Subject: 3 kW power supply for our Open Rack V3 shelves

Hello,

We run data centres and need a plug-in power supply unit for our Open Rack V3 power shelves. Six stand side by side in a shelf. Each turns single-phase 200 to 277 V AC into about 50 V DC, 3 kW at 60 A. We need 100,000 a year.

The shelf is fixed. The case must be 73.5 x 40 mm, within 0.5 mm, in a bay 74.7 mm wide. Everything electrical passes through the shelf's rear receptacle: 3 input, 4 output and 25 signal contacts. Its mating face lies 525 mm behind your front face, and its top is 15.2 mm above the case's underside. The bay's left wall has a catch window that starts 6.5 mm behind your front face. Nothing may stand more than 25 mm ahead of that face, or the rack door hits it.

Technicians swap units from the cold aisle with the rack running, one-handed and without tools. Releasing the unit should take no more than 20 N, and it must stand a 150 N pull. Keep it under 2.6 kg. They want a blue light for output on and an amber one for a fault.

Air enters at the front at up to 45 °C and may leave at the rear no more than 20 K warmer. We need 96% efficiency at full load and 20 ms of full output after the mains drops out. Insulation between mains and output must meet IEC 62368-1. Radio noise must not escape through the gap round the case.

We are aiming at a price of 190 US dollars. Our contract factory stamps sheet metal and assembles circuit boards. It has no welding or paint line, and final assembly is by hand.

Regards,
Rack hardware purchasing

## Design

**1. What the shelf leaves us**

The case has 0.6 mm of air on each side in the bay. Mains enters and 50 V leaves at the same rear face. At 96% efficiency the loss may reach 125 W. Full output for 20 ms takes 3,000 W x 0.02 s = 60 J. The mechanical cases are the 150 N pull, the thumb on the release and the plugging force.

**2. Mains forward on the left, 50 V back on the right**

One board, 66.5 x 479 x 2 mm, carries the power parts. Mains runs forward on the left through filter, boost choke and power-factor transistors to the energy store behind the fan. Power returns on the right through the resonant stage, transformer and rectifier. This keeps the two sides apart for insulation and puts the capacitors in the coolest air.

Two stacked boards lose: only 33 mm lies between the board's top and the roof, and the boost choke and transformer each take 31 mm. The two control cards stand upright along the airflow, so it meets them edge-on.

**3. Sixty joules in a low case**

The store is four 680 µF, 500 V capacitors, 30 mm in diameter and 60 mm long. They lie down because they can't stand under the roof. Between 440 and 364 V three would give ½ x 2,040 µF x (440² − 364²) = 62 J, but 20% low, a usual tolerance, they would last under 17 ms. Four, 20% low, hold ½ x 2,176 µF x (440² − 364²) = 66 J.

They lie in two pairs side by side. The resonant stage's heat sink and gate transformer close up behind the right pair, and a board screw sits between its two cans, where a driver can reach it.

**4. Losing less at 60 A**

Rectifier diodes dropping 0.7 V would lose 60 x 0.7 = 42 W, a third of the allowance. Four synchronous rectifier transistors should lose about 15 W. Two folded copper sinks beside them and a gap pad to the floor take the heat. The output busbar is 12 x 1.5 mm copper: 67 A with ripple over 18 mm² is 3.7 A/mm².

**5. A 40 mm fan in a 40 mm case**

We estimate a 109 W loss. A 20 K rise then needs 109 / (1.1 x 1,005 x 0.020) = 4.9 l/s. A 36 mm fan would fit between the sheets but has a fifth less frontal area. We take a 40 x 40 x 28 mm fan and let it stand flush in 39 x 30.2 mm windows in floor and top.

Foam blanks on both sides stop air running back to the front. At the rear, 39 vents and the 5.3 mm slot above the connector give about 990 mm², more than the fan's 750 mm² blade ring.

**6. A case that opens for the board**

An extruded tube would be stiff, but the board must be lowered onto seven standoffs and screwed from above. We use two bent sheets instead. The base has floor, left wall and a low right lip; the cover has top and right wall. With the cover off, the top and most of the right side are open.

Galvanised coil suits a factory without paint or welding, and the price aim favours it over machined extrusion. The two sheets weigh nearly 1 kg at 1 mm. At 1.5 mm the unit would reach about 2.7 kg, over the limit.

Three hooks on the cover catch behind the lip after a 4 mm slide, so the right side needs only one screw, at the rear.

**7. Pulling on the front**

The panel is 1.5 mm S355 steel. The handle is a bail of the same steel with a moulded grip, on two riveted brackets. It folds up or down against the front, and wave washers hold it where it is set.

With the pull spread along the grip, and even if the corners carried no moment, the bar sees 150 x 36.5 / 8 = 684 N mm on 1.95 mm³, or 350 MPa. That is right at S355's yield of 355 MPa. The corners and grip lower it. By the same sum soft steel would yield.

**8. Catching the bay's wall**

A cam lever would ease plugging, but the shelf offers only a window. A stainless leaf riveted inside the left wall has two teeth standing 2.6 mm out, so 2.0 mm engages with the unit centred. Ramps push them in on entry. A sliding bolt would need guides and a separate spring.

The teeth start 7.5 mm behind the front face, 1 mm behind the window's edge. Level with that edge, they wouldn't catch if the unit were slightly out of size.

A 0.8 x 11 mm leaf, pushed 56 mm from its root, needs about 10 N plus preload to reach its stop. The edge of the panel's window is that stop.

**9. Closing the radio gap**

Conductive foam would be sheared along the walls at every swap. Arched strips of 0.05 mm spring steel stand 2 mm proud on all four sides and press flat. They have nine fingers above and below, five at each side.

**10. Keeping 440 V off the steel**

Soldered leads end 1.8 mm above the floor, and the live heads of the heat sinks' screws 1.35 mm above it. A 0.4 mm polycarbonate liner covers the floor from 70 mm behind the front, except at two gap pads, and turns up at the sides; a second sheet lies under the roof.

**Making**

- Base, cover and rear grille: progressive dies, 1 mm galvanised steel, 1 mm inside radii.
- Front panel: blanked, flanged and domed, then pierced so the holes stay true, then zinc plated.
- Bail: progressive die. Brackets: blanked and bent on a multi-slide. Both are zinc plated.
- Latch and finger strips: stamped from hard stainless strip. The latch needs 3.2 mm bend radii.
- Grip and thumb cap: moulded PC-ABS, the grip directly over the bail.
- Liners and foam blanks: steel-rule dies.
- Mains-side heat sinks: extruded aluminium, sawn, drilled and tapped.
- Rectifier sinks and busbar: stamped copper, tinned.
- Boards: etched FR4 laminate, reflowed, then wave soldered.
- Bought: fan, connector, lamps, magnetics, capacitors, semiconductors, rivets, screws, clinch nuts and standoffs.

**Assembly**

1. Press the standoffs into the base, hook in two finger strips and rivet the latch.
2. Lay in the liner, then the bumpers and gap pads.
3. Build the power board, lower it in and drive seven screws; two have toothed washers for earth.
4. Rivet the handle to the panel; fit lamps, fan and foam blanks.
5. Fit the panel with three screws, then snap the thumb cap onto the latch. The cap is 13 mm high and can't pass the 11.8 mm window.
6. Fit roof liner, two finger strips and rear grille to the cover.
7. Lower the cover, slide it 4 mm forward and drive five screws.

**Check against the brief**

The model doesn't yet have the changes called for below: its finger strips still leave the corners open, its fan windows are unshielded and its brackets are of soft steel.

- Section 73.5 x 40 mm: met at nominal size; tolerances must be summed against the 0.5 mm. Only the sprung fingers and latch teeth stand outside it.
- Mating face at 525 mm, connector top at 15.2 mm, contact count: met.
- Catch window at 6.5 mm: met at nominal size, with 1 mm of play; missed at the worst case until the summed tolerances of unit and shelf are known to fit within it. The shelf's aren't in the brief and must be asked for. The contacts must still bear with the unit drawn forward by the play.
- Projection under 25 mm: met, under 23 mm through the handle's swing.
- One-handed swap without tools: met in layout; the plugging force is to be tested. For swaps with the rack running, earth and return contacts lead by 1.4 mm and the enable pin mates last; inrush is still to be tested.
- Release under 20 N: to be tested; about 10 N plus preload.
- 150 N pull: to be tested. The bail is close to yield by the sum above, and a pull at mid-grip doubles it: the corners' share must be worked out, or the bar thickened. The brackets' soft steel is heavily loaded at the rivet holes: 75 x 5.25 / 2.2 = 179 MPa, where DC01 may yield at 140. They must change to S355.
- Mass under 2.6 kg: met by estimate, about 2.2 kg.
- Blue and amber lights: met.
- 3 kW, 60 A over the input range: to be tested.
- Rise under 20 K with 45 °C inlet air: to be tested. We expect about 10 l/s at full fan speed, and it depends on the foam sealing.
- 96% efficiency: to be tested; 109 W lost would give 96.5%.
- 20 ms hold-up: to be tested. Four capacitors, 20% low, hold 66 J, only a tenth over the 60 J. Losses after them, ripple and ageing come off that and must be worked out; larger capacitors may be needed.
- Insulation to IEC 62368-1: to be tested.
- Radio noise: missed as drawn, and to be tested once the corners are closed. The strips cover 42 mm of the 73.5 mm width and 23 mm of the 40 mm height, so the corners stay open. Before release the strips must reach the case's bends and form one ring; the side ones sit 37 mm ahead of the others. Room beside the latch has to be worked out. The plastic fan's two windows lie ahead of the top and floor strips and let noise into the gap, so they need a conductive cover.
- 190 dollars: not costed. Coil-fed steel without paint, one fan, one power board and eight case screws serve it.
- 100,000 a year: the dies and moulds suit it; the time for hand assembly isn't worked out yet.

design.py (build123d, millimetres) builds the pieces and their assembly, and ends with product, the parts list, where each made piece names the folder of its shop programs. Its other words: bodies: what moves as one, the first standing still; joins: how the copies of a body hold; joints: a tree, each at 0 in the pose drawn; holds_by: the pair that keeps a setting, or hand, or load; stops: copies that meet at the end of a range; cables: drawn only; order: each copy with the way it comes from, and how far; show: about six seconds of the product at work; stands: false if it is held, hung or bolted down; mounted: what a wall, door or bench holds; part_of: the larger machine; limbs: a latch, tab or flap that bends as part of its piece; yearly: how many are made in a year; spec: the ratings, loads, sizes and flows of such a product; tools: tool points with their payload. Part 1 of 2:

FILE: design.py
"""Hot-swap rectifier for an Open Rack V3 power shelf: 200 to 277 V AC in, 50 V 60 A out."""
import math

from build123d import *


# Case, to the Open Rack V3 rectifier bay. Origin: middle of the lower front edge; y runs to the rear
W, H, L = 73.5, 40, 515
T, R = 1, 1  # sheet, inside bend radius
PANEL_T, PANEL_R = 1.5, 1.2  # the panel carries the handle's pull
OUT, IN, BEND = W / 2, W / 2 - T, R + T
EAR_L, EAR_Z, EAR_R = 10, (3, 20), 1.5
WINDOW_W, WINDOW_L = 39, 30.2  # the fan stands flush in top and floor
LABEL_W, LABEL_L, LABEL_Y, LABEL_DEEP = 60, 94, 124, 0.3
WALL_Z, NOTCH_L, NOTCH_H, NOTCH_YS = 1, 16, 2.5, [37 + 114 * k for k in range(5)]
LANCE_L, LANCE_W, LANCE_Z, LANCE_YS = 7, 3, 7, (236, 344, 503.5)
LANCE_STEP = 2 * T + 0.1  # the cover's lances step through the base's right lip and hook behind it
LIP_Y, LIP_H, COVER_SLIDE = 36, 12, 4  # that lip and its L-slots
FLANGE, FLANGE_Y, FLANGE_Z = 12, 6, 29.5  # depth of the panel's flanges; start and edge of the cover's left one
REST_D, REST_H, REST_YS = 3, 0.6, (90, 260, 470)  # half-sheared pegs in the left wall, on which that flange rests
M3, M3_CLEAR, CSK_D, CSK_ANGLE, COLLAR_H = 3, 3.2, 5.7, 120, 1.1
RIVET_D, RIVET_HEAD, RIVET_PLAY = 2.5, 4.5, 0.1
PAIR_PLAY = 0.2  # rivets that go in as a pair through bent pieces, whose holes scatter
GRILLE_Y, GRILLE_RIVET_ZS = 509, (25, 34.5)
GRILLE_Z = (20.5, H - BEND)
VENT, VENT_PITCH, VENT_COUNT = 4, 5, (13, 3)


def seat(at, outward):
    return Plane(at, z_dir=outward).location


TOP_SCREW = seat((29, 6, H), (0, 0, 1))
EAR_SCREW = seat((OUT, L + 0.5, 11), (1, 0, 0))
PANEL_SCREW_Y = 7
FLOOR_SCREWS = [seat((x, PANEL_SCREW_Y, 0), (0, 0, -1)) for x in (-27, 27)]
PANEL_SCREW, *COVER_SCREWS, GRILLE_SCREW = [seat((-OUT, y, z), (-1, 0, 0)) for y, z in ((PANEL_SCREW_Y, 32), (180, 34), (345, 34), (GRILLE_Y, 34))]
BASE_SCREWS = [*FLOOR_SCREWS, PANEL_SCREW, *COVER_SCREWS, GRILLE_SCREW]
GRILLE_RIVETS = [seat((OUT, GRILLE_Y, z), (1, 0, 0)) for z in GRILLE_RIVET_ZS]
RESTS = [seat((-OUT, y, FLANGE_Z - REST_D / 2), (-1, 0, 0)) for y in REST_YS]

# Finger strips, on all four sides
FINGER_T, FINGER_R, FINGER_H, FINGER_SPAN, FINGER_PITCH, FINGER_SLIT = 0.05, 0.2, 2, 8.4, 4.75, 0.5
FINGER_CROWN, FINGER_CROWN_R, FINGER_SPINE = 4.2, 4.2, 0.8
LONG_FINGERS, SHORT_FINGERS, LONG_Y, SHORT_Y = 9, 5, 61.5, 24.5
FINGER_SLOT, FINGER_HOOK = 1.2, 2.2  # pressed flat, the arch spreads in its slots and hooks deeper
TOP_STRIP, FLOOR_STRIP = [Plane((0, LONG_Y, z), (0, 1, 0), (0, 0, s)).location for z, s in ((H, 1), (0, -1))]
RIGHT_STRIP, LEFT_STRIP = [Plane((s * OUT, SHORT_Y, H / 2), (0, 1, 0), (s, 0, 0)).location for s in (1, -1)]

# Fan 40, with its domed guard in the front panel
FAN, FAN_L, FAN_PITCH, FAN_HOLE, FAN_FLANGE, FAN_BORE, FAN_HUB, FAN_BLADES = 40, 28, 32, 3.5, 5.5, 38, 22, 5
FAN_AT = Plane((0, PANEL_T, H / 2), (1, 0, 0), (0, 1, 0)).location
FAN_HOLES = GridLocations(FAN_PITCH, FAN_PITCH, 2, 2).local_locations
DOME_R, DOME_H, GUARD_R, GUARD_HUB_R, GUARD_RINGS, SPOKES = 19.5, 3.7, 19, 3, (9.8, 15.1), 8
GUARD_WEB = PANEL_T
LAMP_X, LAMP_ZS, LAMP_HOLE, LAMP_RIM, LAMP_L = -26.7, (34.7, 28.4), 4.6, 6, 3.2
BLANK_T, BLANK_PRESS, LATCH_ROOM = 5, 0.4, 5.5  # foam between the fan's rear flange and the case keeps the air from running back
WIRE_Z, WIRE_ROOM = 30, 2.4  # the lamps' two leads lie along the fan, under a notch in the foam

# Handle
HANDLE_Z, HANDLE_T, PIVOT_Y, PIN_D = 19, 1.5, -6, 3
BAIL_W, BAIL_H, BAIL_Y, BAIL_BAR_H = 38, 6, -21.3, 5.2
BRACKET_H, BRACKET_END, BRACKET_RIVET_X = 9, 28.2, 25
WASHER_T, WAVE_GAP = 0.5, 0.6  # a wave washer pressed flat, and the room that the pivot's shoulder leaves for it
SHOULDER_L, TAIL_D, PIVOT_WASHER_D, PIVOT_WASHER_T = 2 * HANDLE_T + WAVE_GAP, 2, 6.5, 0.6  # the tail is set on a plain washer
GRIP_W, GRIP_H, GRIP_WALL = 36, 7.2, 1.1
HANDLE_SWING = (-91, 88)

# Latch; its teeth catch in the bay's left wall, whose window starts 6.5 behind the panel's face, with 1 of play
LEAF_T, LEAF_R, LEAF_H, LEAF_X, LEAF_STEP_Y, LEAF_END = 0.8, 3.2, 11, -33, -2.5, 62
JOGGLE_YS, LEAF_RIVET_YS = (35, 42), (48, 57)
TOOTH_YS, TOOTH_OUT, TOOTH_FLAT, TOOTH_NECK, TOOTH_SLOT = (7.5, 16), 2.6, 1.5, 6, 2.2
TOOTH_Z = TOOTH_NECK / 2 + LEAF_R + LEAF_T / 2
LEAF_TRAVEL, TONGUE_H = 4.1, 6.6
CAP_T, CAP_H, CAP_YS, CAP_WINDOW_YS, CAP_PLAY, BARB_W, BARB_L = 4.5, 13, (-22, -6.5), (-17.2, -13.7), 0.1, 2, 1.8
CAP_ARM_L, CAP_ARM_T = 9, 1
LEAF_RIVETS = [seat((-OUT, y, HANDLE_Z), (-1, 0, 0)) for y in LEAF_RIVET_YS]
LATCH_SWING = math.degrees(math.atan(LEAF_TRAVEL / JOGGLE_YS[1]))

# Front panel: its flat, its flanges (side, span) with clinch nuts, and its holes
PANEL_BEND, RELIEF, TOP_FLANGE_X, FLOOR_FLANGE_X = PANEL_R + PANEL_T, 0.6, 24, 21
PANEL_X, PANEL_ZS = IN - PANEL_BEND, (T + PANEL_BEND, H - T - PANEL_BEND)
LEFT_FLANGE_Y, LEFT_FLANGE_ZS, TOP_FLANGE_END = TOOTH_YS[0] - 1.5, (27, 37), 34  # each nut lies 5 from its flange's edges
SIDE_FLANGES = [(1, (PANEL_ZS[0] + RELIEF, PANEL_ZS[1] - RELIEF)), (-1, (PANEL_ZS[0] + RELIEF, LEFT_FLANGE_ZS[1]))]
LEVEL_FLANGES = [(1, (TOP_FLANGE_X, PANEL_X - RELIEF)), (-1, (FLOOR_FLANGE_X, PANEL_X - RELIEF)), (-1, (RELIEF - PANEL_X, -FLOOR_FLANGE_X))]
PANEL_SCREWS, CLINCH_D = [TOP_SCREW, PANEL_SCREW, *FLOOR_SCREWS], 4.2
PANEL_HOLES = [(M3_CLEAR, [(at.position.X, H / 2 + at.position.Y) for at in FAN_HOLES]), (LAMP_HOLE, [(LAMP_X, z) for z in LAMP_ZS]),
               (PIN_D + PAIR_PLAY, [(s * BRACKET_RIVET_X, HANDLE_Z) for s in (-1, 1)])]
LATCH_WINDOW, LATCH_WINDOW_AT = (LEAF_TRAVEL + LEAF_T, LEAF_H + 0.8), (LEAF_X + LEAF_TRAVEL / 2, HANDLE_Z)  # its edges stop the latch both ways

# Boards, liners and power parts
BOARD_XS, BOARD_YS, BOARD_T, STANDOFF_H, STANDOFF_D = (-33.5, 33), (37, 516), 2, 4, 4.2
DECK = STANDOFF_H + BOARD_T
PLAIN_MOUNTS, EARTH_MOUNTS = [(-28, 44), (28, 44), (2.5, 142), (2.5, 284.5), (29, 497)], [(-3.5, 366), (-5, 493)]
MOUNTS = PLAIN_MOUNTS + EARTH_MOUNTS
BUMPER_D, BUMPER_H, BUMPERS = 8, 3, [(x, y) for x in (-27, 27) for y in (110, 230, 344)] + [(-27, 482)]  # squeezed under the board's edges
LINER_T, LINER_R, LINER_XS, LINER_H, LINER_YS, LINER_WALL_END = 0.4, 1, (-34.7, 33.5), 29, (69.5, 516.5), 500
ROOF_W, ROOF_YS = 67, (56, 502)
CARD_L, CARD_H, CARD_T = 66, 28, 1.6
HEADER_PITCH, HEADER_Z, HEADER_REACH, HEADER_TAIL, HEADER_PIN, HEADER_HOLE = 2.54, 3, 4, 1.2, 0.64, 1.02  # square posts
PFC_CARD_AT, CONTROL_CARD_AT = (-2.5, 241), (0, 445)
PFC_PINS = [HEADER_PITCH * (k - 11.5) for k in range(24) if k not in (1, 2, 5, 6, 18, 21, 22)]  # gaps between the high voltages
CONTROL_PINS = [HEADER_PITCH * (k - 12) for k in range(25)]
SINK_H, SINK_SPINE, SINK_FIN, SINK_FIN_T, SINK_FIN_PITCH, SINK_SCREW_IN, SINK_TAP = 29, 6, 12, 1.5, 4.8, 5, 7.5
FET_W, FET_H, FET_T, FET_LIFT, FET_PITCH, FET_HOLE_Z, FET_LEAD_X, FET_LEAD_PITCH, PAD_T = 16, 21, 5, 4, 20, 19, 2.4, 5.45, 1.5  # TO-247
PFC_SINK_AT, LLC_SINK_AT = Location((-14, 240, DECK)), Location((14, 237, DECK), (0, 0, 180))
PFC_FETS, LLC_FETS = 4, 2
BAR_T, BAR_W, BAR_LIFT, BAR_X, BAR_LEG_YS = 1.5, 12, 3.5, 19.5, (379, 462)
# The rectifier's copper sinks are soldered beside the transistors' drains, and fold over them
FIN_T, FIN_L, FIN_H, FIN_SPAN, FIN_LIFT, FIN_LEG, FIN_LEG_PITCH, FIN_LEGS = 1, 38, 28, 7, 4, 8, 14, 3
RECTIFIER_X, RECTIFIER_Y, RECTIFIER_W, RECTIFIER_FET_Y = 15.9, 391.5, 30.6, 401
FINS_AT = [Location((RECTIFIER_X, RECTIFIER_Y, DECK), (0, 0, a)) * Pos(-RECTIFIER_W / 2, 0) for a in (0, 180)]
# Gap pads, squeezed in windows of the liner, lead heat to the floor from the rectifier, and from ORing transistors and shunt
GAP_PAD, GAP_PAD_T, GAP_PADS = 25, 3.5, [(RECTIFIER_X, RECTIFIER_FET_Y), (13, 481)]
LEAD_L, LEAD_PLAY, SLOT_PLAY = BOARD_T + 1.2, 0.3, 0.2
# Blade connector, to the shelf's receptacle: 3 input contacts (line, neutral, earth), 4 output blades, 25 signals
PLUG_W, PLUG_YS, PLUG_Z, PLUG_WALL, PLUG_ROW_Y = 61, (502, L + EAR_L), (3.3, 15.2), 1.2, 509
GUIDE_X, GUIDE_D, GUIDE_FUNNEL = 26, 5.6, 1.5  # the receptacle's guide posts enter at both ends, before any contact
PEG_D, PEG_HOLE, PEG_XS = 3.15, 3, (-28.5, 28.5)  # pegs take the plugging force off the solder; drawn plain over their crush ribs
AC_XS, DC_XS, SIGNAL_PITCH = (-23.5, -16.5, -9.5), (7.5, 12.5, 17.5, 22.5), 2
SIGNALS = [(SIGNAL_PITCH * i, SIGNAL_PITCH * j) for i in range(-2, 3) for j in range(-2, 3)]


def row(count, pitch):
    return [pitch * (k - (count - 1) / 2) for k in range(count)]


def lead_hole(d):
    return HEADER_HOLE if d == HEADER_PIN else d + LEAD_PLAY


def on_deck(*points):
    return [Location((x, y, DECK)) for x, y in points]


def fet_seats(sink, count):
    return [sink * Pos(0, y) for y in row(count, FET_PITCH)]


def sink_length(fets):
    return fets * FET_PITCH + 2


def sink_screws(fets):
    return [Pos(-SINK_SPINE / 2, y) for y in row(2, sink_length(fets) - 2 * SINK_SCREW_IN)]


FET_SEATS = fet_seats(PFC_SINK_AT, PFC_FETS) + fet_seats(LLC_SINK_AT, LLC_FETS)
FET_SCREWS = [at * seat((PAD_T + FET_T, 0, FET_HOLE_Z), (1, 0, 0)) for at in FET_SEATS]
SINK_SCREWS = [sink * at for sink, count in ((PFC_SINK_AT, PFC_FETS), (LLC_SINK_AT, LLC_FETS)) for at in sink_screws(count)]
FIN_SLOTS = [[(at.position.X, RECTIFIER_Y + y) for y in row(FIN_LEGS, FIN_LEG_PITCH)] for at in FINS_AT]

# Leads of the soldered parts: for each terminal its diameter and its pins
LEADS = {
    "Filter choke": [(1.6, [(x, y)]) for x in (-8, 8) for y in (7, -7)],
    "Boost choke": [(1.8, [(0, y)]) for y in (19, -19)],
    "Bulk capacitor": [(1.2, [(x, 33)]) for x in (-5, 5)],
    "Resonant inductor": [(1.8, [(-6, y)]) for y in (-11, 11)],
    "Main transformer": [(1.8, [(x, -21)]) for x in (-6, 6)] + [(1.6, [(x + u, y) for u in row(2, 3.2) for y in (18, 21.2)]) for x in row(3, 10)],
    "Bias transformer": [(0.7, [at]) for at in ((7, 8), (1, 8), (-8, 8), (-5, 8), (-5, -8), (5, -8))],
    "Gate transformer": [(0.7, [at]) for at in ((7, -2.5), (7, 2.5), (-7, 6), (-7, 3.5), (-7, -3.5), (-7, -6))],
    "Current transformer": [(1.3, [(-5, y)]) for y in row(2, 5)] + [(0.6, [(5, y)]) for y in row(2, 2.5)],
    "Current transducer": [(1.3, [(4, y + v) for v in row(2, 2.6)]) for y in row(2, 7)] + [(0.6, [(-4.5, y)]) for y in row(4, 2.5)],
    "Power transistor": [(1.2, [(PAD_T + FET_LEAD_X, y)]) for y in row(3, FET_LEAD_PITCH)],
    "PFC header": [(HEADER_PIN, [(CARD_T + HEADER_REACH, y)]) for y in PFC_PINS],
    "Control header": [(HEADER_PIN, [(CARD_T + HEADER_REACH, y)]) for y in CONTROL_PINS],
    "Connector contacts": [(0.8, [(x, y) for y in row(4, 2.5)]) for x in AC_XS]
    + [(0.8, [(x + u, y) for u in row(2, 2.5) for y in row(4, 2.5)]) for x in DC_XS] + [(0.5, [at]) for at in SIGNALS],
}
PLACES = {
    "Filter choke": on_deck((-19.5, 430), (-19.5, 390)),
    "Boost choke": on_deck((-18, 305)),
    "Bulk capacitor": on_deck((-17.5, 92), (-17.5, 160), (17.5, 107), (17.5, 177)),
    "Resonant inductor": on_deck((17.5, 303)),
    "Main transformer": on_deck((16.5, 346)),
    "Bias transformer": on_deck((16, 66)),
    "Gate transformer": on_deck((21.5, 270)),
    "Current transformer": on_deck((21.5, 285.5)),
    "Current transducer": on_deck((-25, 335.5)),
    "Power transistor": FET_SEATS,
    "PFC header": on_deck(PFC_CARD_AT),
    "Control header": on_deck(CONTROL_CARD_AT),
    "Connector contacts": on_deck((0, PLUG_ROW_Y)),
}
UPRIGHT = Plane.YZ.location  # a card stands on its edge, parts toward +x
CASE = Pos(0, 0, FINGER_H)  # the crowns of the lower fingers lie on z = 0
UP = (Align.CENTER, Align.CENTER, Align.MIN)
CUT = Mode.SUBTRACT


def block(xs, ys, zs, mode=Mode.ADD):
    """A box between limits."""
    with Locations(tuple(sum(span) / 2 for span in (xs, ys, zs))):
        Box(*[abs(b - a) for a, b in (xs, ys, zs)], mode=mode)


def about(middle, size):
    return middle - size / 2, middle + size / 2


def folded(plane, corners, t, radii, width):
    """Sheet folded along a middle line, with inside radii."""
    with BuildPart() as sheet:
        with BuildSketch(plane):
            with BuildLine():
                FilletPolyline(*corners, radius=[r + t / 2 for r in radii])
            trace(line_width=t)
        extrude(amount=width)
    return sheet.part


def countersinks(seats, hole=M3_CLEAR, head=CSK_D):
    with Locations(*seats):
        CounterSinkHole(hole / 2, head / 2, T, CSK_ANGLE)


def collars(seats):
    """Tapped M3 collars, drawn from the second sheet under a screw."""
    with Locations(*[at * Pos(0, 0, -2 * T - COLLAR_H) for at in seats]):
        Cylinder((M3 + T) / 2, COLLAR_H, align=UP)
        Cylinder(M3 / 2, COLLAR_H + T, align=UP, mode=CUT)


def finger_slots(strip, fingers):
    with Locations(*[strip * Pos(x, 0, -T / 2) for x in row(2, FINGER_SPAN - FINGER_T + FINGER_SLOT)]):
        Box(FINGER_SLOT, fingers * FINGER_PITCH, T, mode=CUT)


def leads(name, top=1):
    for d, pins in LEADS[name]:
        with Locations(*[(x, y, -LEAD_L) for x, y in pins]):
            Cylinder(d / 2, LEAD_L + top, align=UP)


def make_base():
    lip, tab_y = IN - T / 2, LANCE_YS[-1] + LANCE_L / 2 + COVER_SLIDE + 0.5
    with BuildPart() as base:
        add(folded(Plane.XZ, [(T / 2 - OUT, H - T), (T / 2 - OUT, T / 2), (lip, T / 2), (lip, LIP_H)], T, [R, R], -L))
        block((-OUT, -IN), (L, L + EAR_L), EAR_Z)  # left ear
        fillet(base.edges().filter_by(Axis.X).group_by(Axis.Y)[-1], EAR_R)
        block((IN - T, IN), (tab_y, L + 5), (EAR_Z[0], LIP_H + 4))  # tab for the ear's screw
        block((IN - BEND - 0.5, IN), (0, LIP_Y), (0, LIP_H), CUT)
        block((IN - BEND - 0.5, IN - 0.5), (0, LIP_Y - 1.5), (0, T))
        block(about(0, WINDOW_W), (0, WINDOW_L), (0, T), CUT)
        for y in LANCE_YS:  # L-slots for the cover's lances
            front, rear = y + 0.5, y + LANCE_L / 2 + 0.5
            block((IN - T, IN), (front, rear + COVER_SLIDE), about(LANCE_Z, LANCE_W + 0.4), CUT)
            block((IN - T, IN), (front + COVER_SLIDE, rear + COVER_SLIDE), (LANCE_Z, LIP_H), CUT)
        for z in row(2, 2 * TOOTH_Z):  # slots for the latch's teeth
            block((-OUT, -IN), (TOOTH_YS[0] - 0.5, TOOTH_YS[1] + 0.5), about(HANDLE_Z + z, TOOTH_SLOT), CUT)
        finger_slots(FLOOR_STRIP, LONG_FINGERS)
        finger_slots(LEFT_STRIP, SHORT_FINGERS)
        countersinks(BASE_SCREWS)
        countersinks(LEAF_RIVETS, RIVET_D + PAIR_PLAY, RIVET_HEAD)
        collars([EAR_SCREW])
        for depth, mode in ((T, Mode.ADD), (0, CUT)):
            with Locations(*[at * Pos(0, 0, -depth - REST_H) for at in RESTS]):
                Cylinder(REST_D / 2, REST_H, align=UP, mode=mode)
        with Locations(*MOUNTS):
            Hole(STANDOFF_D / 2, T)
    return base.part


def make_cover():
    flange = T / 2 - IN
    with BuildPart() as cover:
        add(folded(Plane.XZ, [(flange, FLANGE_Z), (flange, H - T / 2), (OUT - T / 2, H - T / 2), (OUT - T / 2, WALL_Z)], T, [R, R], -L))
        block((IN, OUT), (L, L + EAR_L), EAR_Z)
        fillet(cover.edges().filter_by(Axis.X).group_by(Axis.Y)[-1], EAR_R)
        block((-IN, BEND + 0.5 - IN), (0, FLANGE_Y), (FLANGE_Z, H), CUT)  # the left flange ends at a relief
        block((-IN, BEND + 0.5 - IN), (0, FLANGE_Y - 1.5), (H - T, H))
        block((-IN, T - IN), (0, LIP_Y), (FLANGE_Z, H - BEND - 0.5), CUT)
        block((-IN, T - IN), (L - FLANGE - 1, L), (FLANGE_Z, H - BEND), CUT)
        block((-IN, BEND - IN), (L - FLANGE - 1, L), (H - BEND, H), CUT)
        block(about(0, WINDOW_W), (0, WINDOW_L), (H - T, H), CUT)
        for z, mode in ((H - T, Mode.ADD), (H, CUT)):  # recess for the rating label
            with BuildSketch(Plane.XY.offset(z - LABEL_DEEP)), Locations((0, LABEL_Y)):
                RectangleRounded(LABEL_W, LABEL_L, 2)
            extrude(amount=LABEL_DEEP, taper=-45, mode=mode)
        for y in NOTCH_YS:
            block((IN, OUT), about(y, NOTCH_L), (0, NOTCH_H), CUT)
        for y in LANCE_YS:
            block((IN, OUT), about(y, LANCE_L), about(LANCE_Z, LANCE_W), CUT)
            root, x = y + LANCE_L / 2, OUT - T / 2
            tip = root - LANCE_L + LANCE_STEP * (math.sqrt(2) - 1)  # the slant takes up length
            corners = [(x, root + T), (x, root), (x - LANCE_STEP, root - LANCE_STEP), (x - LANCE_STEP, tip)]
            add(folded(Plane.XY.offset(LANCE_Z - LANCE_W / 2), corners, T, [0.1, 0.1], LANCE_W))
        finger_slots(TOP_STRIP, LONG_FINGERS)
        finger_slots(RIGHT_STRIP, SHORT_FINGERS)
        countersinks([TOP_SCREW, EAR_SCREW])
        countersinks(GRILLE_RIVETS, RIVET_D + PAIR_PLAY, RIVET_HEAD)
        collars(COVER_SCREWS)
    return cover.part


def guard_openings():
    """The fan guard's openings, between two rings and the spokes."""
    with BuildSketch() as openings:
        Circle(GUARD_R)
        for r in reversed(GUARD_RINGS):
            Circle(r + GUARD_WEB / 2, mode=CUT)
            Circle(r - GUARD_WEB / 2)
        Circle(GUARD_HUB_R, mode=CUT)
        with PolarLocations(0, SPOKES // 2, angular_range=180):
            Rectangle(2 * DOME_R, GUARD_WEB, mode=CUT)
        fillet(openings.vertices(), 0.4)
    return openings.sketch

def make_dome(inset):
    """The guard's front face, or with an inset the one behind it, filled up to the panel's plane."""
    sphere = (DOME_R**2 + DOME_H**2) / (2 * DOME_H)
    with BuildPart() as dome:
        with BuildSketch(Plane.XY.offset(H / 2)), Locations((0, inset)):
            with Locations((0, sphere - DOME_H)):
                Circle(sphere)
            Rectangle(DOME_R, DOME_H, align=(Align.MIN, Align.MAX), mode=Mode.INTERSECT)
        revolve(axis=Axis((0, 0, H / 2), (0, 1, 0)))
    return dome.part

def make_front_panel():
    t = PANEL_T
    with BuildPart() as panel:
        block(about(0, 2 * PANEL_X), (0, t), PANEL_ZS)
        block(about(0, WINDOW_W - 0.6), (0, t), (0, H))
        block((RELIEF - PANEL_X, TOP_FLANGE_X - 1.5), (0, t), (PANEL_ZS[1], H - T - 0.3))
        for s, (low, high) in SIDE_FLANGES:
            add(folded(Plane.XY.offset(low), [(s * (PANEL_X - 1), t / 2), (s * (IN - t / 2), t / 2), (s * (IN - t / 2), FLANGE)], t, [PANEL_R], high - low))
        for s, (left, right) in LEVEL_FLANGES:
            z = H / 2 + s * (H / 2 - T - t / 2)
            add(folded(Plane.YZ.offset(left), [(t / 2, z - s * (PANEL_BEND + 1)), (t / 2, z), (FLANGE, z)], t, [PANEL_R], right - left))
        block((-IN, t - IN), (LEFT_FLANGE_Y, FLANGE), (0, LEFT_FLANGE_ZS[0]), CUT)  # clear of the latch's teeth
        block((TOP_FLANGE_X, TOP_FLANGE_END), (PANEL_BEND, FLANGE), (H - T - t, H - T))
        add(make_dome(0))
        add(make_dome(t), mode=CUT)
        with BuildSketch(Plane.XZ):
            with Locations((0, H / 2)):
                add(guard_openings())
            for d, points in PANEL_HOLES:
                with Locations(*points):
                    Circle(d / 2)
            with Locations(LATCH_WINDOW_AT):
                Rectangle(*LATCH_WINDOW)
        extrude(amount=2 * DOME_H, both=True, mode=CUT)
        with Locations(*PANEL_SCREWS):
            Hole(CLINCH_D / 2, T + t)
    return panel.part


def make_rear_grille():
    x, y = IN - T / 2, L - T / 2
    with BuildPart() as grille:
        add(folded(Plane.XY.offset(GRILLE_Z[0]), [(-x, L - FLANGE), (-x, y), (x, y), (x, L - FLANGE)], T, [R, R], GRILLE_Z[1] - GRILLE_Z[0]))
        with BuildSketch(Plane.XZ.offset(-L)), Locations((0, sum(GRILLE_Z) / 2)), GridLocations(VENT_PITCH, VENT_PITCH, *VENT_COUNT):
            RectangleRounded(VENT, VENT, 0.6)
        extrude(amount=T, mode=CUT)
        with Locations(*GRILLE_RIVETS):
            Hole((RIVET_D + PAIR_PLAY) / 2, 2 * T)
        collars([GRILLE_SCREW])
    return grille.part


def make_finger_strip(fingers):
    """An arch astride the land between two slots in the wall, z = 0."""
    top, leg, hook = FINGER_H - FINGER_T / 2, FINGER_SPAN / 2, -T - FINGER_T / 2
    half = [(FINGER_CROWN / 2, top), (leg, FINGER_T / 2), (leg, hook), (leg + FINGER_HOOK, hook)]
    radii = [FINGER_CROWN_R, FINGER_R, FINGER_R]
    length = fingers * FINGER_PITCH - FINGER_SLIT
    with BuildPart() as strip:
        add(folded(Plane.XZ.offset(-length / 2), [(-u, z) for u, z in reversed(half)] + half, FINGER_T, radii[::-1] + radii, length))
        for y in row(fingers - 1, FINGER_PITCH):  # slits leave a spine along the crown
            for side in (-1, 1):
                block((side * FINGER_SPINE / 2, side * FINGER_SPAN), about(y, FINGER_SLIT), (-2 * T, FINGER_H), CUT)
    return strip.part


def make_latch():
    """Around the leaf's middle height."""
    root, face, tip = LEAF_T / 2 - IN, LEAF_X - LEAF_T / 2, -OUT - TOOTH_OUT
    front, rear = TOOTH_YS
    with BuildPart() as latch:
        add(folded(Plane.XY.offset(-LEAF_H / 2), [(LEAF_X, CAP_WINDOW_YS[0] + CAP_PLAY), (LEAF_X, JOGGLE_YS[0]), (root, JOGGLE_YS[1]), (root, LEAF_END)], LEAF_T, [LEAF_R] * 2, LEAF_H))
        for s in (-1, 1):
            block(about(LEAF_X, LEAF_T), (CAP_YS[0], LEAF_STEP_Y), (s * TONGUE_H / 2, s * LEAF_H), CUT)
            block(about(LEAF_X, LEAF_T), (front - 1.2, rear + 1.2), (s * (TOOTH_NECK / 2 - 0.4), s * LEAF_H), CUT)
            add(folded(Plane.XZ.offset(-rear), [(LEAF_X, s), (LEAF_X, s * TOOTH_Z), (tip, s * TOOTH_Z)], LEAF_T, [LEAF_R], rear - front))
        with BuildSketch():  # the teeth's ramp
            Polygon((tip, front + TOOTH_FLAT), (-OUT, rear), (tip, rear), align=None)
        extrude(amount=LEAF_H, both=True, mode=CUT)
        block(about(LEAF_X, LEAF_T), (CAP_WINDOW_YS[1] - BARB_L - 0.3, CAP_WINDOW_YS[1]), about(0, BARB_W + 0.3), CUT)  # for the cap's barb
        with Locations(*[Pos(0, 0, -HANDLE_Z) * at for at in LEAF_RIVETS]):
            Hole((RIVET_D + PAIR_PLAY) / 2, 2 * T)
    return latch.part


CAP_SLOT = LEAF_T + 2 * CAP_PLAY, TONGUE_H + 2 * CAP_PLAY


def make_thumb_cap():
    """Around the leaf's middle. The barb stands on a sprung arm behind the window."""
    floor, (front, rear), arm = -CAP_SLOT[0] / 2, CAP_WINDOW_YS, BARB_W + 1
    with BuildPart() as cap:
        for depth in (CAP_T / 2 - floor, -CAP_T / 2 - floor):
            with BuildSketch(Plane.YZ.offset(floor)), Locations((sum(CAP_YS) / 2, 0)):
                RectangleRounded(CAP_YS[1] - CAP_YS[0], CAP_H, 1.2)
            extrude(amount=depth, taper=1.5)
        fillet(cap.edges().group_by(Axis.X)[0] + cap.edges().group_by(Axis.X)[-1], 0.6)
        block(about(0, CAP_SLOT[0]), (front, CAP_YS[1]), about(0, CAP_SLOT[1]), CUT)
        block((0, CAP_T), CAP_WINDOW_YS, about(0, CAP_SLOT[1]), CUT)
        with BuildSketch(Plane.YZ.offset(floor)):  # frees the arm
            with Locations((front, 0)):
                Rectangle(CAP_ARM_L, arm + 2, align=(Align.MIN, Align.CENTER))
            with Locations((front + 1, 0)):
                Rectangle(CAP_ARM_L, arm, align=(Align.MIN, Align.CENTER), mode=CUT)
        extrude(amount=-CAP_T, mode=CUT)
        block((-CAP_T, floor - CAP_ARM_T), (front, front + CAP_ARM_L), about(0, arm), CUT)
        block((-CAP_T, floor), (CAP_YS[0] + 1.5, front - 1.2), about(0, CAP_H - 4), CUT)  # cores the thick end
        with BuildSketch():
            Polygon((floor, rear - 0.2 - BARB_L), (floor + 0.5, rear - 0.2 - BARB_L), (floor + 0.5, rear - 1.5), (floor, rear - 0.2), align=None)
        extrude(amount=BARB_W / 2, both=True)
    return cap.part


def make_bail(holes=True):
    """Around the pivots' axis."""
    x, y = BAIL_W / 2 - HANDLE_T / 2, BAIL_Y - PIVOT_Y + HANDLE_T / 2
    with BuildPart() as bail:
        add(folded(Plane.XY.offset(-BAIL_H / 2), [(-x, 0), (-x, y), (x, y), (x, 0)], HANDLE_T, [HANDLE_T] * 2, BAIL_H))
        with Locations(*[Location((u, 0, 0), (0, 90, 0)) for u in (-x, x)]):
            Cylinder(BAIL_H / 2, HANDLE_T)
            if holes:
                Cylinder(PIN_D / 2 + RIVET_PLAY, HANDLE_T, mode=CUT)
        for s in (-1, 1):  # the bar is narrower under the grip
            block(about(0, BAIL_W), about(y, 3.5 * HANDLE_T), (s * BAIL_BAR_H / 2, s * BAIL_H), CUT)
    return bail.part


def make_grip():
    with BuildPart() as grip:
        with BuildSketch(), Locations((0, BAIL_Y - PIVOT_Y + HANDLE_T / 2)):
            RectangleRounded(GRIP_W, HANDLE_T + 2 * GRIP_WALL, 0.5)
        extrude(amount=GRIP_H / 2, both=True, taper=1)
        fillet(grip.edges().group_by(Axis.Z)[0] + grip.edges().group_by(Axis.Z)[-1], 0.3)
        add(make_bail(), mode=CUT)
    return grip.part


def make_handle_bracket():
    x = BAIL_W / 2 + HANDLE_T / 2
    with BuildPart() as bracket:
        add(folded(Plane.XY.offset(-BRACKET_H / 2), [(x, PIVOT_Y), (x, -HANDLE_T / 2), (BRACKET_END, -HANDLE_T / 2)], HANDLE_T, [R], BRACKET_H))
        fillet(bracket.edges().filter_by(Axis.Y).group_by(Axis.X)[-1], 1)
        with Locations(Location((x, PIVOT_Y, 0), (0, 90, 0))):
            Cylinder(BRACKET_H / 2, HANDLE_T, 180, rotation=(0, 0, 180), align=(Align.CENTER, Align.MIN, Align.CENTER))
            Hole((PIN_D + RIVET_PLAY) / 2, HANDLE_T)
        with Locations(seat((BRACKET_RIVET_X, 0, 0), (0, 1, 0))):
            Hole((PIN_D + RIVET_PLAY) / 2, HANDLE_T)
    return bracket.part


def make_liner():
    left, right, z = LINER_XS[0] + LINER_T / 2, LINER_XS[1] - LINER_T / 2, T + LINER_T / 2
    with BuildPart() as liner:
        add(folded(Plane.XZ.offset(-LINER_YS[1]), [(left, LINER_H), (left, z), (right, z), (right, LINER_H)], LINER_T, [LINER_R] * 2, LINER_YS[1] - LINER_YS[0]))
        for s, x in zip((-1, 1), LINER_XS):  # clear of the grille's flanges
            block((x - s * (LINER_T + LINER_R), s * OUT), (LINER_WALL_END, LINER_YS[1]), (0, H), CUT)
        with Locations(*[(u, v, T) for u, v in MOUNTS if v > LINER_YS[0]]):
            Hole(STANDOFF_D / 2 + 0.3, T)
        with BuildSketch(Plane.XY.offset(T)), Locations(*GAP_PADS):
            RectangleRounded(GAP_PAD + 1, GAP_PAD + 1, 1)
        extrude(amount=LINER_T, mode=CUT)
    return liner.part


def make_roof_liner():  # flat at the depth of the label's recess; the film follows the roof beyond it
    with BuildPart() as liner:
        with BuildSketch(), Locations((0, sum(ROOF_YS) / 2)):
            RectangleRounded(ROOF_W, ROOF_YS[1] - ROOF_YS[0], 2)
        extrude(amount=LINER_T)
    return liner.part


def make_fan_blank(side):
    """Its rear face lies on y = 0. The left one lets the latch and the lamps' wires through."""
    width = IN + BLANK_PRESS - FAN / 2
    with BuildPart() as blank:
        with BuildSketch(Plane.XZ):
            with Locations((side * (FAN + width) / 2, H / 2)):
                RectangleRounded(width, H - 2 * (T - BLANK_PRESS), R + BLANK_PRESS)
            if side < 0:
                with Locations((-IN, HANDLE_Z)):
                    RectangleRounded(2 * LATCH_ROOM, LATCH_WINDOW[1], 0.5, mode=CUT)
                with Locations((-FAN / 2, WIRE_Z)):
                    RectangleRounded(2 * WIRE_ROOM, 2 * WIRE_ROOM, 0.5, mode=CUT)
        extrude(amount=BLANK_T)
    return blank.part


def make_left_fan_blank():
    return make_fan_blank(-1)


def make_right_fan_blank():
    return make_fan_blank(1)


def sink_profile():
    """The transistors' face lies on x = 0; their screws end between two fins."""
    with BuildSketch() as profile:
        Rectangle(SINK_SPINE, SINK_H, align=(Align.MAX, Align.MIN))
        with Locations(*[(-SINK_SPINE, FET_HOLE_Z + SINK_FIN_PITCH * (k + 0.5)) for k in range(-4, 2)]):
            Rectangle(SINK_FIN, SINK_FIN_T, align=(Align.MAX, Align.CENTER))
        fillet(profile.vertices(), 0.5)
    return profile.sketch


def make_heat_sink(fets):
    with BuildPart() as sink:
        with BuildSketch(Plane.XZ):
            add(sink_profile())
        extrude(amount=sink_length(fets) / 2, both=True)
        with Locations(*[seat((0, y, FET_HOLE_Z), (1, 0, 0)) for y in row(fets, FET_PITCH)]):
            Hole(M3 / 2, SINK_SPINE + 1)
        with Locations(*[at * Rot(180, 0, 0) for at in sink_screws(fets)]):
            Hole(M3 / 2, SINK_TAP)
    return sink.part


def make_rectifier_sink():
    """The wall with the legs stands on x = 0."""
    top = FIN_H - FIN_T / 2
    with BuildPart() as sink:
        add(folded(Plane.XZ.offset(-FIN_L / 2), [(0, 0), (0, top), (FIN_SPAN, top), (FIN_SPAN, FIN_LIFT)], FIN_T, [FIN_T] * 2, FIN_L))
        for y in row(FIN_LEGS, FIN_LEG_PITCH):
            block(about(0, FIN_T), about(y, FIN_LEG), (-LEAD_L, 0))
        fillet(sink.edges().filter_by(Axis.X).group_by(Axis.Z)[0], FIN_T / 2)
    return sink.part


def make_busbar():
    with BuildPart() as bar:
        with BuildSketch(Plane.YZ) as outline:
            with Locations((sum(BAR_LEG_YS) / 2, BAR_LIFT)):
                Rectangle(BAR_LEG_YS[1] - BAR_LEG_YS[0] + BAR_W, BAR_W, align=(Align.CENTER, Align.MIN))
            for y, s in zip(BAR_LEG_YS, (1, -1)):
                with Locations((y, -LEAD_L)):
                    Rectangle(BAR_W, LEAD_L + BAR_LIFT, align=(Align.CENTER, Align.MIN))
                with Locations((y + s * 1.5, 0)):  # shoulder on the board
                    Rectangle(BAR_W + 3, BAR_LIFT, align=(Align.CENTER, Align.MIN))
            fillet(outline.vertices().filter_by(lambda v: abs(v.Y) > 1), 0.8)
        extrude(amount=BAR_T / 2, both=True)
    return bar.part


BAR_SLOT, FIN_SLOT = (BAR_W + BAR_T, BAR_T + SLOT_PLAY), (FIN_LEG + FIN_T, FIN_T + SLOT_PLAY)


def make_main_board():
    with BuildPart() as board:
        with BuildSketch():
            with Locations((sum(BOARD_XS) / 2, sum(BOARD_YS) / 2)):
                Rectangle(BOARD_XS[1] - BOARD_XS[0], BOARD_YS[1] - BOARD_YS[0])
            with Locations(*[(x, PLUG_ROW_Y) for x in PEG_XS]):
                Circle(PEG_HOLE / 2, mode=CUT)
            with Locations(*MOUNTS, *[(at.position.X, at.position.Y) for at in SINK_SCREWS]):
                Circle(M3_CLEAR / 2, mode=CUT)
            with Locations(*[(BAR_X, y) for y in BAR_LEG_YS]):
                SlotOverall(*BAR_SLOT, 90, mode=CUT)
            with Locations(*FIN_SLOTS[0], *FIN_SLOTS[1]):
                SlotOverall(*FIN_SLOT, 90, mode=CUT)
            for name, terminals in LEADS.items():
                for d in {d for d, _ in terminals}:
                    with Locations(*[Pos(0, 0, -DECK) * at * Pos(*pin) for at in PLACES[name] for size, pins in terminals if size == d for pin in pins]):
                        Circle(lead_hole(d) / 2, mode=CUT)
        extrude(amount=BOARD_T)
    return board.part


def make_card(pins):
    with BuildPart() as card:
        with BuildSketch():
            Rectangle(CARD_L, CARD_H, align=(Align.CENTER, Align.MIN))
            with Locations(*[(x, HEADER_Z) for x in pins]):
                Circle(HEADER_HOLE / 2, mode=CUT)
        extrude(amount=CARD_T)
    return card.part


# Bought parts

def make_header(pins):
    bend = about(CARD_T + HEADER_REACH, HEADER_PIN)
    with BuildPart() as header:
        block((CARD_T, CARD_T + 2.5), about(0, pins[-1] - pins[0] + HEADER_PITCH), about(HEADER_Z, 2.5))
        for y in pins:
            block((-HEADER_TAIL, bend[1]), about(y, HEADER_PIN), about(HEADER_Z, HEADER_PIN))
            block(bend, about(y, HEADER_PIN), (-LEAD_L, HEADER_Z))
    return header.part


def make_choke(name, d, length, base):
    """A wound ring on a base; the air passes through it."""
    with BuildPart() as choke:
        with BuildSketch(Plane.XY.offset(d / 2 + 1)), Locations((d / 3, 0)):
            RectangleRounded(d / 3, length, d / 8)
        revolve(axis=Axis((0, 0, d / 2 + 1), (0, 1, 0)))
        Box(*base, 2, align=UP)
        leads(name)
    return choke.part


def make_wound_ferrite(name, w, length, h):
    """A ferrite core round a taped coil, on a bobbin with pins."""
    with BuildPart() as part:
        with BuildSketch(Plane.XZ), Locations((0, h / 2 + 1)):
            RectangleRounded(0.8 * w, h - 2, w / 4)
        extrude(amount=0.4 * length, both=True)
        block(about(0, w), about(0, 0.55 * length), (2, 0.8 * h))
        Box(w, length, 2, align=UP)
        leads(name)
    return part.part


def make_bulk_capacitor(d=30, length=60):
    with BuildPart() as can:
        with Locations(Location((0, 0, d / 2), (90, 0, 0))):
            Cylinder(d / 2, length)
        fillet(can.edges().filter_by(GeomType.CIRCLE), 1.5)
        for lead, [(x, y)] in LEADS["Bulk capacitor"]:
            block(about(x, lead), (length / 2, y + lead / 2), about(d / 2, lead))
        leads("Bulk capacitor", d / 2)
    return can.part


def make_power_transistor():
    with BuildPart() as fet:
        block((PAD_T, PAD_T + FET_T), about(0, FET_W), (FET_LIFT, FET_LIFT + FET_H))
        with Locations(seat((0, 0, FET_HOLE_Z), (1, 0, 0))):
            Hole(1.8)
        leads("Power transistor", FET_LIFT)
    return fet.part


def make_ceramic_pad():
    with BuildPart() as pad:
        block((0, PAD_T), about(0, FET_PITCH - 0.5), (FET_LIFT - 3, FET_LIFT + FET_H + 3))
        with Locations(seat((0, 0, FET_HOLE_Z), (1, 0, 0))):
            Hole(M3_CLEAR / 2)
    return pad.part


def make_current_transducer():
    with BuildPart() as transducer:
        Box(13, 15, 12, align=UP)
        fillet(transducer.edges().filter_by(Axis.Z), 1)
        leads("Current transducer")
    return transducer.part


def soldered_parts():
    return {
        "Filter choke": make_choke("Filter choke", 27, 14, (20, 18)),
        "Boost choke": make_choke("Boost choke", 30, 40, (16, 42)),
        "Bulk capacitor": make_bulk_capacitor(),
        "Resonant inductor": make_wound_ferrite("Resonant inductor", 24, 26, 24),
        "Main transformer": make_wound_ferrite("Main transformer", 33, 48, 31),
        "Bias transformer": make_wound_ferrite("Bias transformer", 20, 19, 15),
        "Gate transformer": make_wound_ferrite("Gate transformer", 16, 14, 12),
        "Current transformer": make_wound_ferrite("Current transformer", 14, 8, 12),
        "Current transducer": make_current_transducer(),
        "Power transistor": make_power_transistor(),
        "PFC header": make_header(PFC_PINS),
        "Control header": make_header(CONTROL_PINS),
        "Connector contacts": make_connector_contacts(),
    }


PLUG_FLOOR, PLUG_MOUTH = BOARD_YS[1] + 0.2 - PLUG_ROW_Y, PLUG_YS[1] - PLUG_ROW_Y
PLUG_MID = sum(PLUG_Z) / 2 - DECK


def make_connector_housing():
    height = PLUG_Z[1] - PLUG_Z[0]
    with BuildPart() as housing:
        block(about(0, PLUG_W), (PLUG_YS[0] - PLUG_ROW_Y, PLUG_FLOOR), (0, PLUG_Z[1] - DECK))
        block(about(0, PLUG_W), (PLUG_FLOOR, PLUG_MOUTH), about(PLUG_MID, height))
        block(about(0, 2 * GUIDE_X), (PLUG_FLOOR + 1, PLUG_MOUTH), about(PLUG_MID, height - 2 * PLUG_WALL), CUT)
        chamfer(housing.faces().sort_by(Axis.Y)[-1].inner_wires()[0].edges(), 0.9)  # lead-in
        with Locations(*[seat((x, PLUG_MOUTH, PLUG_MID), (0, 1, 0)) for x in (-GUIDE_X, GUIDE_X)]):
            CounterSinkHole(GUIDE_D / 2, GUIDE_D / 2 + GUIDE_FUNNEL, PLUG_MOUTH - PLUG_FLOOR - 1, 80)
        with Locations(*[Location((x, 0, 0), (180, 0, 0)) for x in PEG_XS]):
            Cylinder(PEG_D / 2, BOARD_T, align=UP)
            with Locations((0, 0, BOARD_T)):
                Cone(PEG_D / 2, PEG_D / 3, 1, align=UP)
        add(make_connector_contacts(), mode=CUT)
    return housing.part

def make_connector_contacts():
    """All end behind the guides' funnels. Earth and the returns stand foremost; the enable pin is the shortest."""
    with BuildPart() as contacts:
        for x, w, short in zip(AC_XS + DC_XS, [0.8] * 3 + [2] * 4, (3.4, 3.4, 2, 2, 2, 3.4, 3.4)):
            block(about(x, w), (0, PLUG_MOUTH - short), (0.5, PLUG_MID + 3))
            block(about(x, w + (w > 1) * 1.5), about(0, 9), (0.5, 2))
        for x, z in SIGNALS:
            block(about(x, 0.5), (PLUG_FLOOR, PLUG_MOUTH - (5.4 if (x, z) == SIGNALS[-1] else 4.2)), about(PLUG_MID + 0.8 * z, 0.5))
        leads("Connector contacts")
    return contacts.part


def make_fan_frame():
    """Inlet on z = 0."""
    with BuildPart() as frame:
        with BuildSketch():
            RectangleRounded(FAN, FAN, 4)
        extrude(amount=FAN_L)
        with BuildSketch(Plane.XY.offset(FAN_FLANGE)):  # pockets between the duct and the corner ribs
            Rectangle(FAN_PITCH, FAN)
            Rectangle(FAN, FAN_PITCH)
            Circle(FAN_BORE / 2 + 2.2, mode=CUT)
            with Locations(*FAN_HOLES):
                Circle(FAN_HOLE / 2 + 0.8, mode=CUT)
        extrude(amount=FAN_L - 2 * FAN_FLANGE, mode=CUT)
        Hole(FAN_BORE / 2)
        with BuildSketch(Plane.XY.offset(FAN_L)):  # motor's base and struts
            Circle(FAN_HUB / 2)
            with PolarLocations(FAN_BORE / 4, 4, 45):
                Rectangle(FAN_BORE / 2 + 0.5, 2)
        extrude(amount=-3)
        with Locations(*FAN_HOLES):
            Hole(FAN_HOLE / 2)
    return frame.part


def make_fan_rotor():
    low, high, tip = 1, FAN_L - 3.4, FAN_BORE / 2 - 0.5
    with BuildSketch(Plane.XY.offset(low + 2)) as section, Locations((tip, 0)):
        Rectangle(tip - FAN_HUB / 2 + 1, 1.6, align=(Align.MAX, Align.CENTER))
    blade = Solid.extrude_linear_with_rotation(section.face(), (0, 0, 0), (0, 0, 14), -65)
    with BuildPart() as rotor:
        with Locations((0, 0, low)):
            Cylinder(FAN_HUB / 2, high - low, align=UP)
        fillet(rotor.edges().group_by(Axis.Z)[0], 1.5)
        with PolarLocations(0, FAN_BLADES):
            add(blade)
    return rotor.part


def turned(*profile):
    """A round part from its half section, (radius, z)."""
    with BuildPart() as part:
        with BuildSketch(Plane.XZ):
            Polygon(*profile, align=None)
        revolve(axis=Axis.Z)
    return part.part


def cone_depth(head, d):
    return (head - d) / 2 / math.tan(math.radians(CSK_ANGLE / 2))


def make_flush_rivet(grip):
    """Countersunk tubular rivet, as set."""
    r, bore, end = RIVET_D / 2, RIVET_D / 2 - 0.3, -grip - 0.5
    return turned((bore, 0), (RIVET_HEAD / 2, 0), (r, -cone_depth(RIVET_HEAD, RIVET_D)), (r, -grip), (r + 0.6, -grip), (r + 0.5, end), (bore, end))


def make_bracket_rivet(head=5.8, bore=1):
    """Tubular, with a rolled end, as set."""
    r, grip = PIN_D / 2, -HANDLE_T - PANEL_T
    return turned((bore, 0.6), (head / 2 - 0.4, 0.6), (head / 2, 0.3), (head / 2, 0), (r, 0), (r, grip), (2.3, grip), (2.3, grip - 0.5), (2, grip - 0.8), (bore, grip - 0.8))


def make_pivot_rivet(head=5, bore=0.6):
    """As set: its hollow tail is rolled over the plain washer, which the shoulder stops."""
    r, tail, grip = PIN_D / 2, TAIL_D / 2, -SHOULDER_L - PIVOT_WASHER_T
    return turned((0, 0.4), (0.6, 0.6), (head / 2 - 0.4, 0.6), (head / 2, 0.3), (head / 2, 0), (r, 0), (r, -SHOULDER_L), (tail, -SHOULDER_L),
                  (tail, grip), (1.7, grip), (1.5, grip - 0.6), (bore, grip - 0.6), (bore, grip), (0, grip))


def make_ring(bore, d, height):
    return turned((bore / 2, 0), (d / 2, 0), (d / 2, height), (bore / 2, height))


def cross_recess(top, size, depth):
    with Locations((0, 0, top)), PolarLocations(0, 2, angular_range=180):
        Box(size, 0.7, 2 * depth, mode=CUT)


def make_case_screw(length=4, head=5.5):
    sunk = -cone_depth(CSK_D, head)
    with BuildPart() as screw:
        add(turned((0, 0), (head / 2, 0), (head / 2, sunk), (M3 / 2, -cone_depth(CSK_D, M3)), (M3 / 2, -length), (0, -length)))
        cross_recess(0, 2.6, 0.7)
    return screw.part


def make_pan_screw(length):
    with BuildPart() as screw:
        Cylinder(2.8, 2.4, align=UP)
        fillet(screw.edges().group_by(Axis.Z)[-1], 1.3)
        with Locations((0, 0, -length)):
            Cylinder(M3 / 2, length, align=UP)
        cross_recess(2.4, 3, 1.4)
    return screw.part


def make_button_screw(length=8):
    return turned((0, 1.65), (1.15, 1.65), (2.6, 0.66), (2.85, 0.25), (2.85, 0), (M3 / 2, 0), (M3 / 2, -length), (0, -length))


def make_guard_nut():
    """Set with its flats level, so that they clear floor and top."""
    with BuildPart() as nut:
        with BuildSketch():
            RegularPolygon(5.5 / 2, 6, major_radius=False)
        extrude(amount=2.4)
        Cylinder(2.5, 4, align=UP)
        Hole(M3 / 2)
    return nut.part


def make_clinch_nut():
    return turned((M3 / 2, -0.9), (CLINCH_D / 2, -0.9), (CLINCH_D / 2, 0), (3.15, 0), (3.15, 1.5), (M3 / 2, 1.5))


def make_toothed_washer():  # its teeth are drawn flat
    with BuildPart() as washer:
        add(make_ring(M3_CLEAR, 6, WASHER_T))
        with PolarLocations(3, 8):
            Box(1.4, 0.8, 2 * WASHER_T, mode=CUT)
    return washer.part


def make_bumper():
    with BuildPart() as bumper:
        Cone(BUMPER_D / 2, BUMPER_D / 2 - 1, BUMPER_H, align=UP)
    return bumper.part


def make_gap_pad():
    with BuildPart() as pad:
        Box(GAP_PAD, GAP_PAD, GAP_PAD_T, align=UP)
    return pad.part


def make_lamp_holder():
    """Slit clip for a 3 mm lamp: it snaps behind the panel, whose face is z = 0, and round the lamp's flange."""
    r, rim, flange = LAMP_HOLE / 2 - 0.03, LAMP_RIM / 2, -LAMP_L - 1
    outside = [(rim - 0.4, 1), (rim, 0.5), (rim, 0), (r, 0), (r, -PANEL_T), (r + 0.33, -PANEL_T), (r, -LAMP_L), (r, flange - 0.8)]
    inside = [(1.9, flange - 0.8), (1.55, flange), (1.92, flange), (1.92, -LAMP_L), (1.52, -LAMP_L), (1.52, 0), (2, 1)]
    with BuildPart() as holder:
        add(turned(*outside, *inside))
        with Locations((0, 0, 2 * flange)), PolarLocations(0, 2, angular_range=180):
            Box(LAMP_RIM, 0.8, -2 * flange - 0.3, align=UP, mode=CUT)
    return holder.part


def make_lamp():
    with BuildPart() as lamp:
        Cylinder(1.5, 5.16, align=UP)
        fillet(lamp.edges().group_by(Axis.Z)[-1], 1.49)
        Cylinder(1.9, 1, align=UP)
        for x in row(2, 2.5):
            block(about(x, 0.5), about(0, 0.5), (-4, 0))
    return lamp.part


FRONT = (0, -1, 0)
PIVOT = Pos(0, PIVOT_Y, HANDLE_Z)
SIDES = [Pos(0, 0, HANDLE_Z) * Rot(0, a, 0) for a in (0, 180)]
LAMPS = [seat((LAMP_X, 0, z), FRONT) for z in LAMP_ZS]
FAN_SEATS = [FAN_AT * at for at in FAN_HOLES]

if __name__ == "__main__":
    long_strip, short_strip = make_finger_strip(LONG_FINGERS), make_finger_strip(SHORT_FINGERS)
    bracket, holder, lamp, fin, bumper = make_handle_bracket(), make_lamp_holder(), make_lamp(), make_rectifier_sink(), make_bumper()
    washer = make_ring(M3_CLEAR, 7, WASHER_T)  # its waves are left out
    earth_washer, pivot_washer = make_toothed_washer(), make_ring(TAIL_D + RIVET_PLAY, PIVOT_WASHER_D, PIVOT_WASHER_T)
    case_screw, guard_screw, board_screw, fet_screw, sink_screw = make_case_screw(), make_pan_screw(35), make_pan_screw(6), make_pan_screw(12), make_button_screw()
    bracket_rivet, pivot_rivet = make_bracket_rivet(), make_pivot_rivet()
    grille_rivet, latch_rivet = make_flush_rivet(2 * T), make_flush_rivet(T + LEAF_T)
    nut, clinch_nut, standoff, pad = make_guard_nut(), make_clinch_nut(), make_ring(M3, STANDOFF_D, STANDOFF_H), make_ceramic_pad()
    soldered = {name: [CASE * at * part for at in PLACES[name]] for name, part in soldered_parts().items()}
    assembly = Compound(children=[
        CASE * make_base(),  # Base-1
        CASE * make_cover(),  # Cover-1
        CASE * make_front_panel(),  # Front panel-1
        *[CASE * at * Location((0, 0, -T - PANEL_T), (180, 0, 0)) * clinch_nut for at in PANEL_SCREWS],  # Clinch nut
        CASE * make_rear_grille(),  # Rear grille-1
        *[CASE * at * long_strip for at in (TOP_STRIP, FLOOR_STRIP)],  # Long finger strip
        *[CASE * at * short_strip for at in (RIGHT_STRIP, LEFT_STRIP)],  # Short finger strip
        *[CASE * at * case_screw for at in (*BASE_SCREWS, TOP_SCREW, EAR_SCREW)],  # Case screw
        *[CASE * at * grille_rivet for at in GRILLE_RIVETS],  # Grille rivet
        CASE * Pos(0, 0, HANDLE_Z) * make_latch(),  # Latch-1
        CASE * Pos(LEAF_X, 0, HANDLE_Z) * make_thumb_cap(),  # Thumb cap-1
        *[CASE * at * latch_rivet for at in LEAF_RIVETS],  # Latch rivet
        CASE * PIVOT * make_bail(),  # Bail-1
        CASE * PIVOT * make_grip(),  # Grip-1
        *[CASE * at * bracket for at in SIDES],  # Handle bracket
        *[CASE * at * seat((BRACKET_RIVET_X, -HANDLE_T, 0), FRONT) * bracket_rivet for at in SIDES],  # Bracket rivet
        *[CASE * at * seat((BAIL_W / 2 + HANDLE_T, PIVOT_Y, 0), (1, 0, 0)) * pivot_rivet for at in SIDES],  # Pivot rivet
        *[CASE * at * seat((BAIL_W / 2 - HANDLE_T, PIVOT_Y, 0), (-1, 0, 0)) * washer for at in SIDES],  # Wave washer
        *[CASE * at * seat((BAIL_W / 2 - HANDLE_T - WAVE_GAP, PIVOT_Y, 0), (-1, 0, 0)) * pivot_washer for at in SIDES],  # Pivot washer
        CASE * FAN_AT * make_fan_frame(),  # Fan frame-1
        CASE * FAN_AT * make_fan_rotor(),  # Fan rotor-1
        *[CASE * at * Location((0, 0, -PANEL_T), (180, 0, 0)) * guard_screw for at in FAN_SEATS],  # Guard screw
        *[CASE * at * Pos(0, 0, FAN_L) * nut for at in FAN_SEATS],  # Guard nut
        CASE * Pos(0, PANEL_T + FAN_L) * make_left_fan_blank(),  # Left fan blank-1
        CASE * Pos(0, PANEL_T + FAN_L) * make_right_fan_blank(),  # Right fan blank-1
        *[CASE * at * holder for at in LAMPS],  # Lamp holder
        CASE * LAMPS[0] * Pos(0, 0, -LAMP_L - 1) * lamp,  # Blue lamp-1
        CASE * LAMPS[1] * Pos(0, 0, -LAMP_L - 1) * lamp,  # Amber lamp-1
        CASE * make_liner(),  # Liner-1
        CASE * Pos(0, 0, H - T - LABEL_DEEP - LINER_T) * make_roof_liner(),  # Roof liner-1
        *[CASE * Pos(x, y) * standoff for x, y in MOUNTS],  # Standoff
        *[CASE * Pos(x, y, T + LINER_T) * bumper for x, y in BUMPERS],  # Board bumper
        *[CASE * Pos(x, y, T) * make_gap_pad() for x, y in GAP_PADS],  # Thermal pad
        *[CASE * at * washer for at in on_deck(*PLAIN_MOUNTS)],  # Board washer
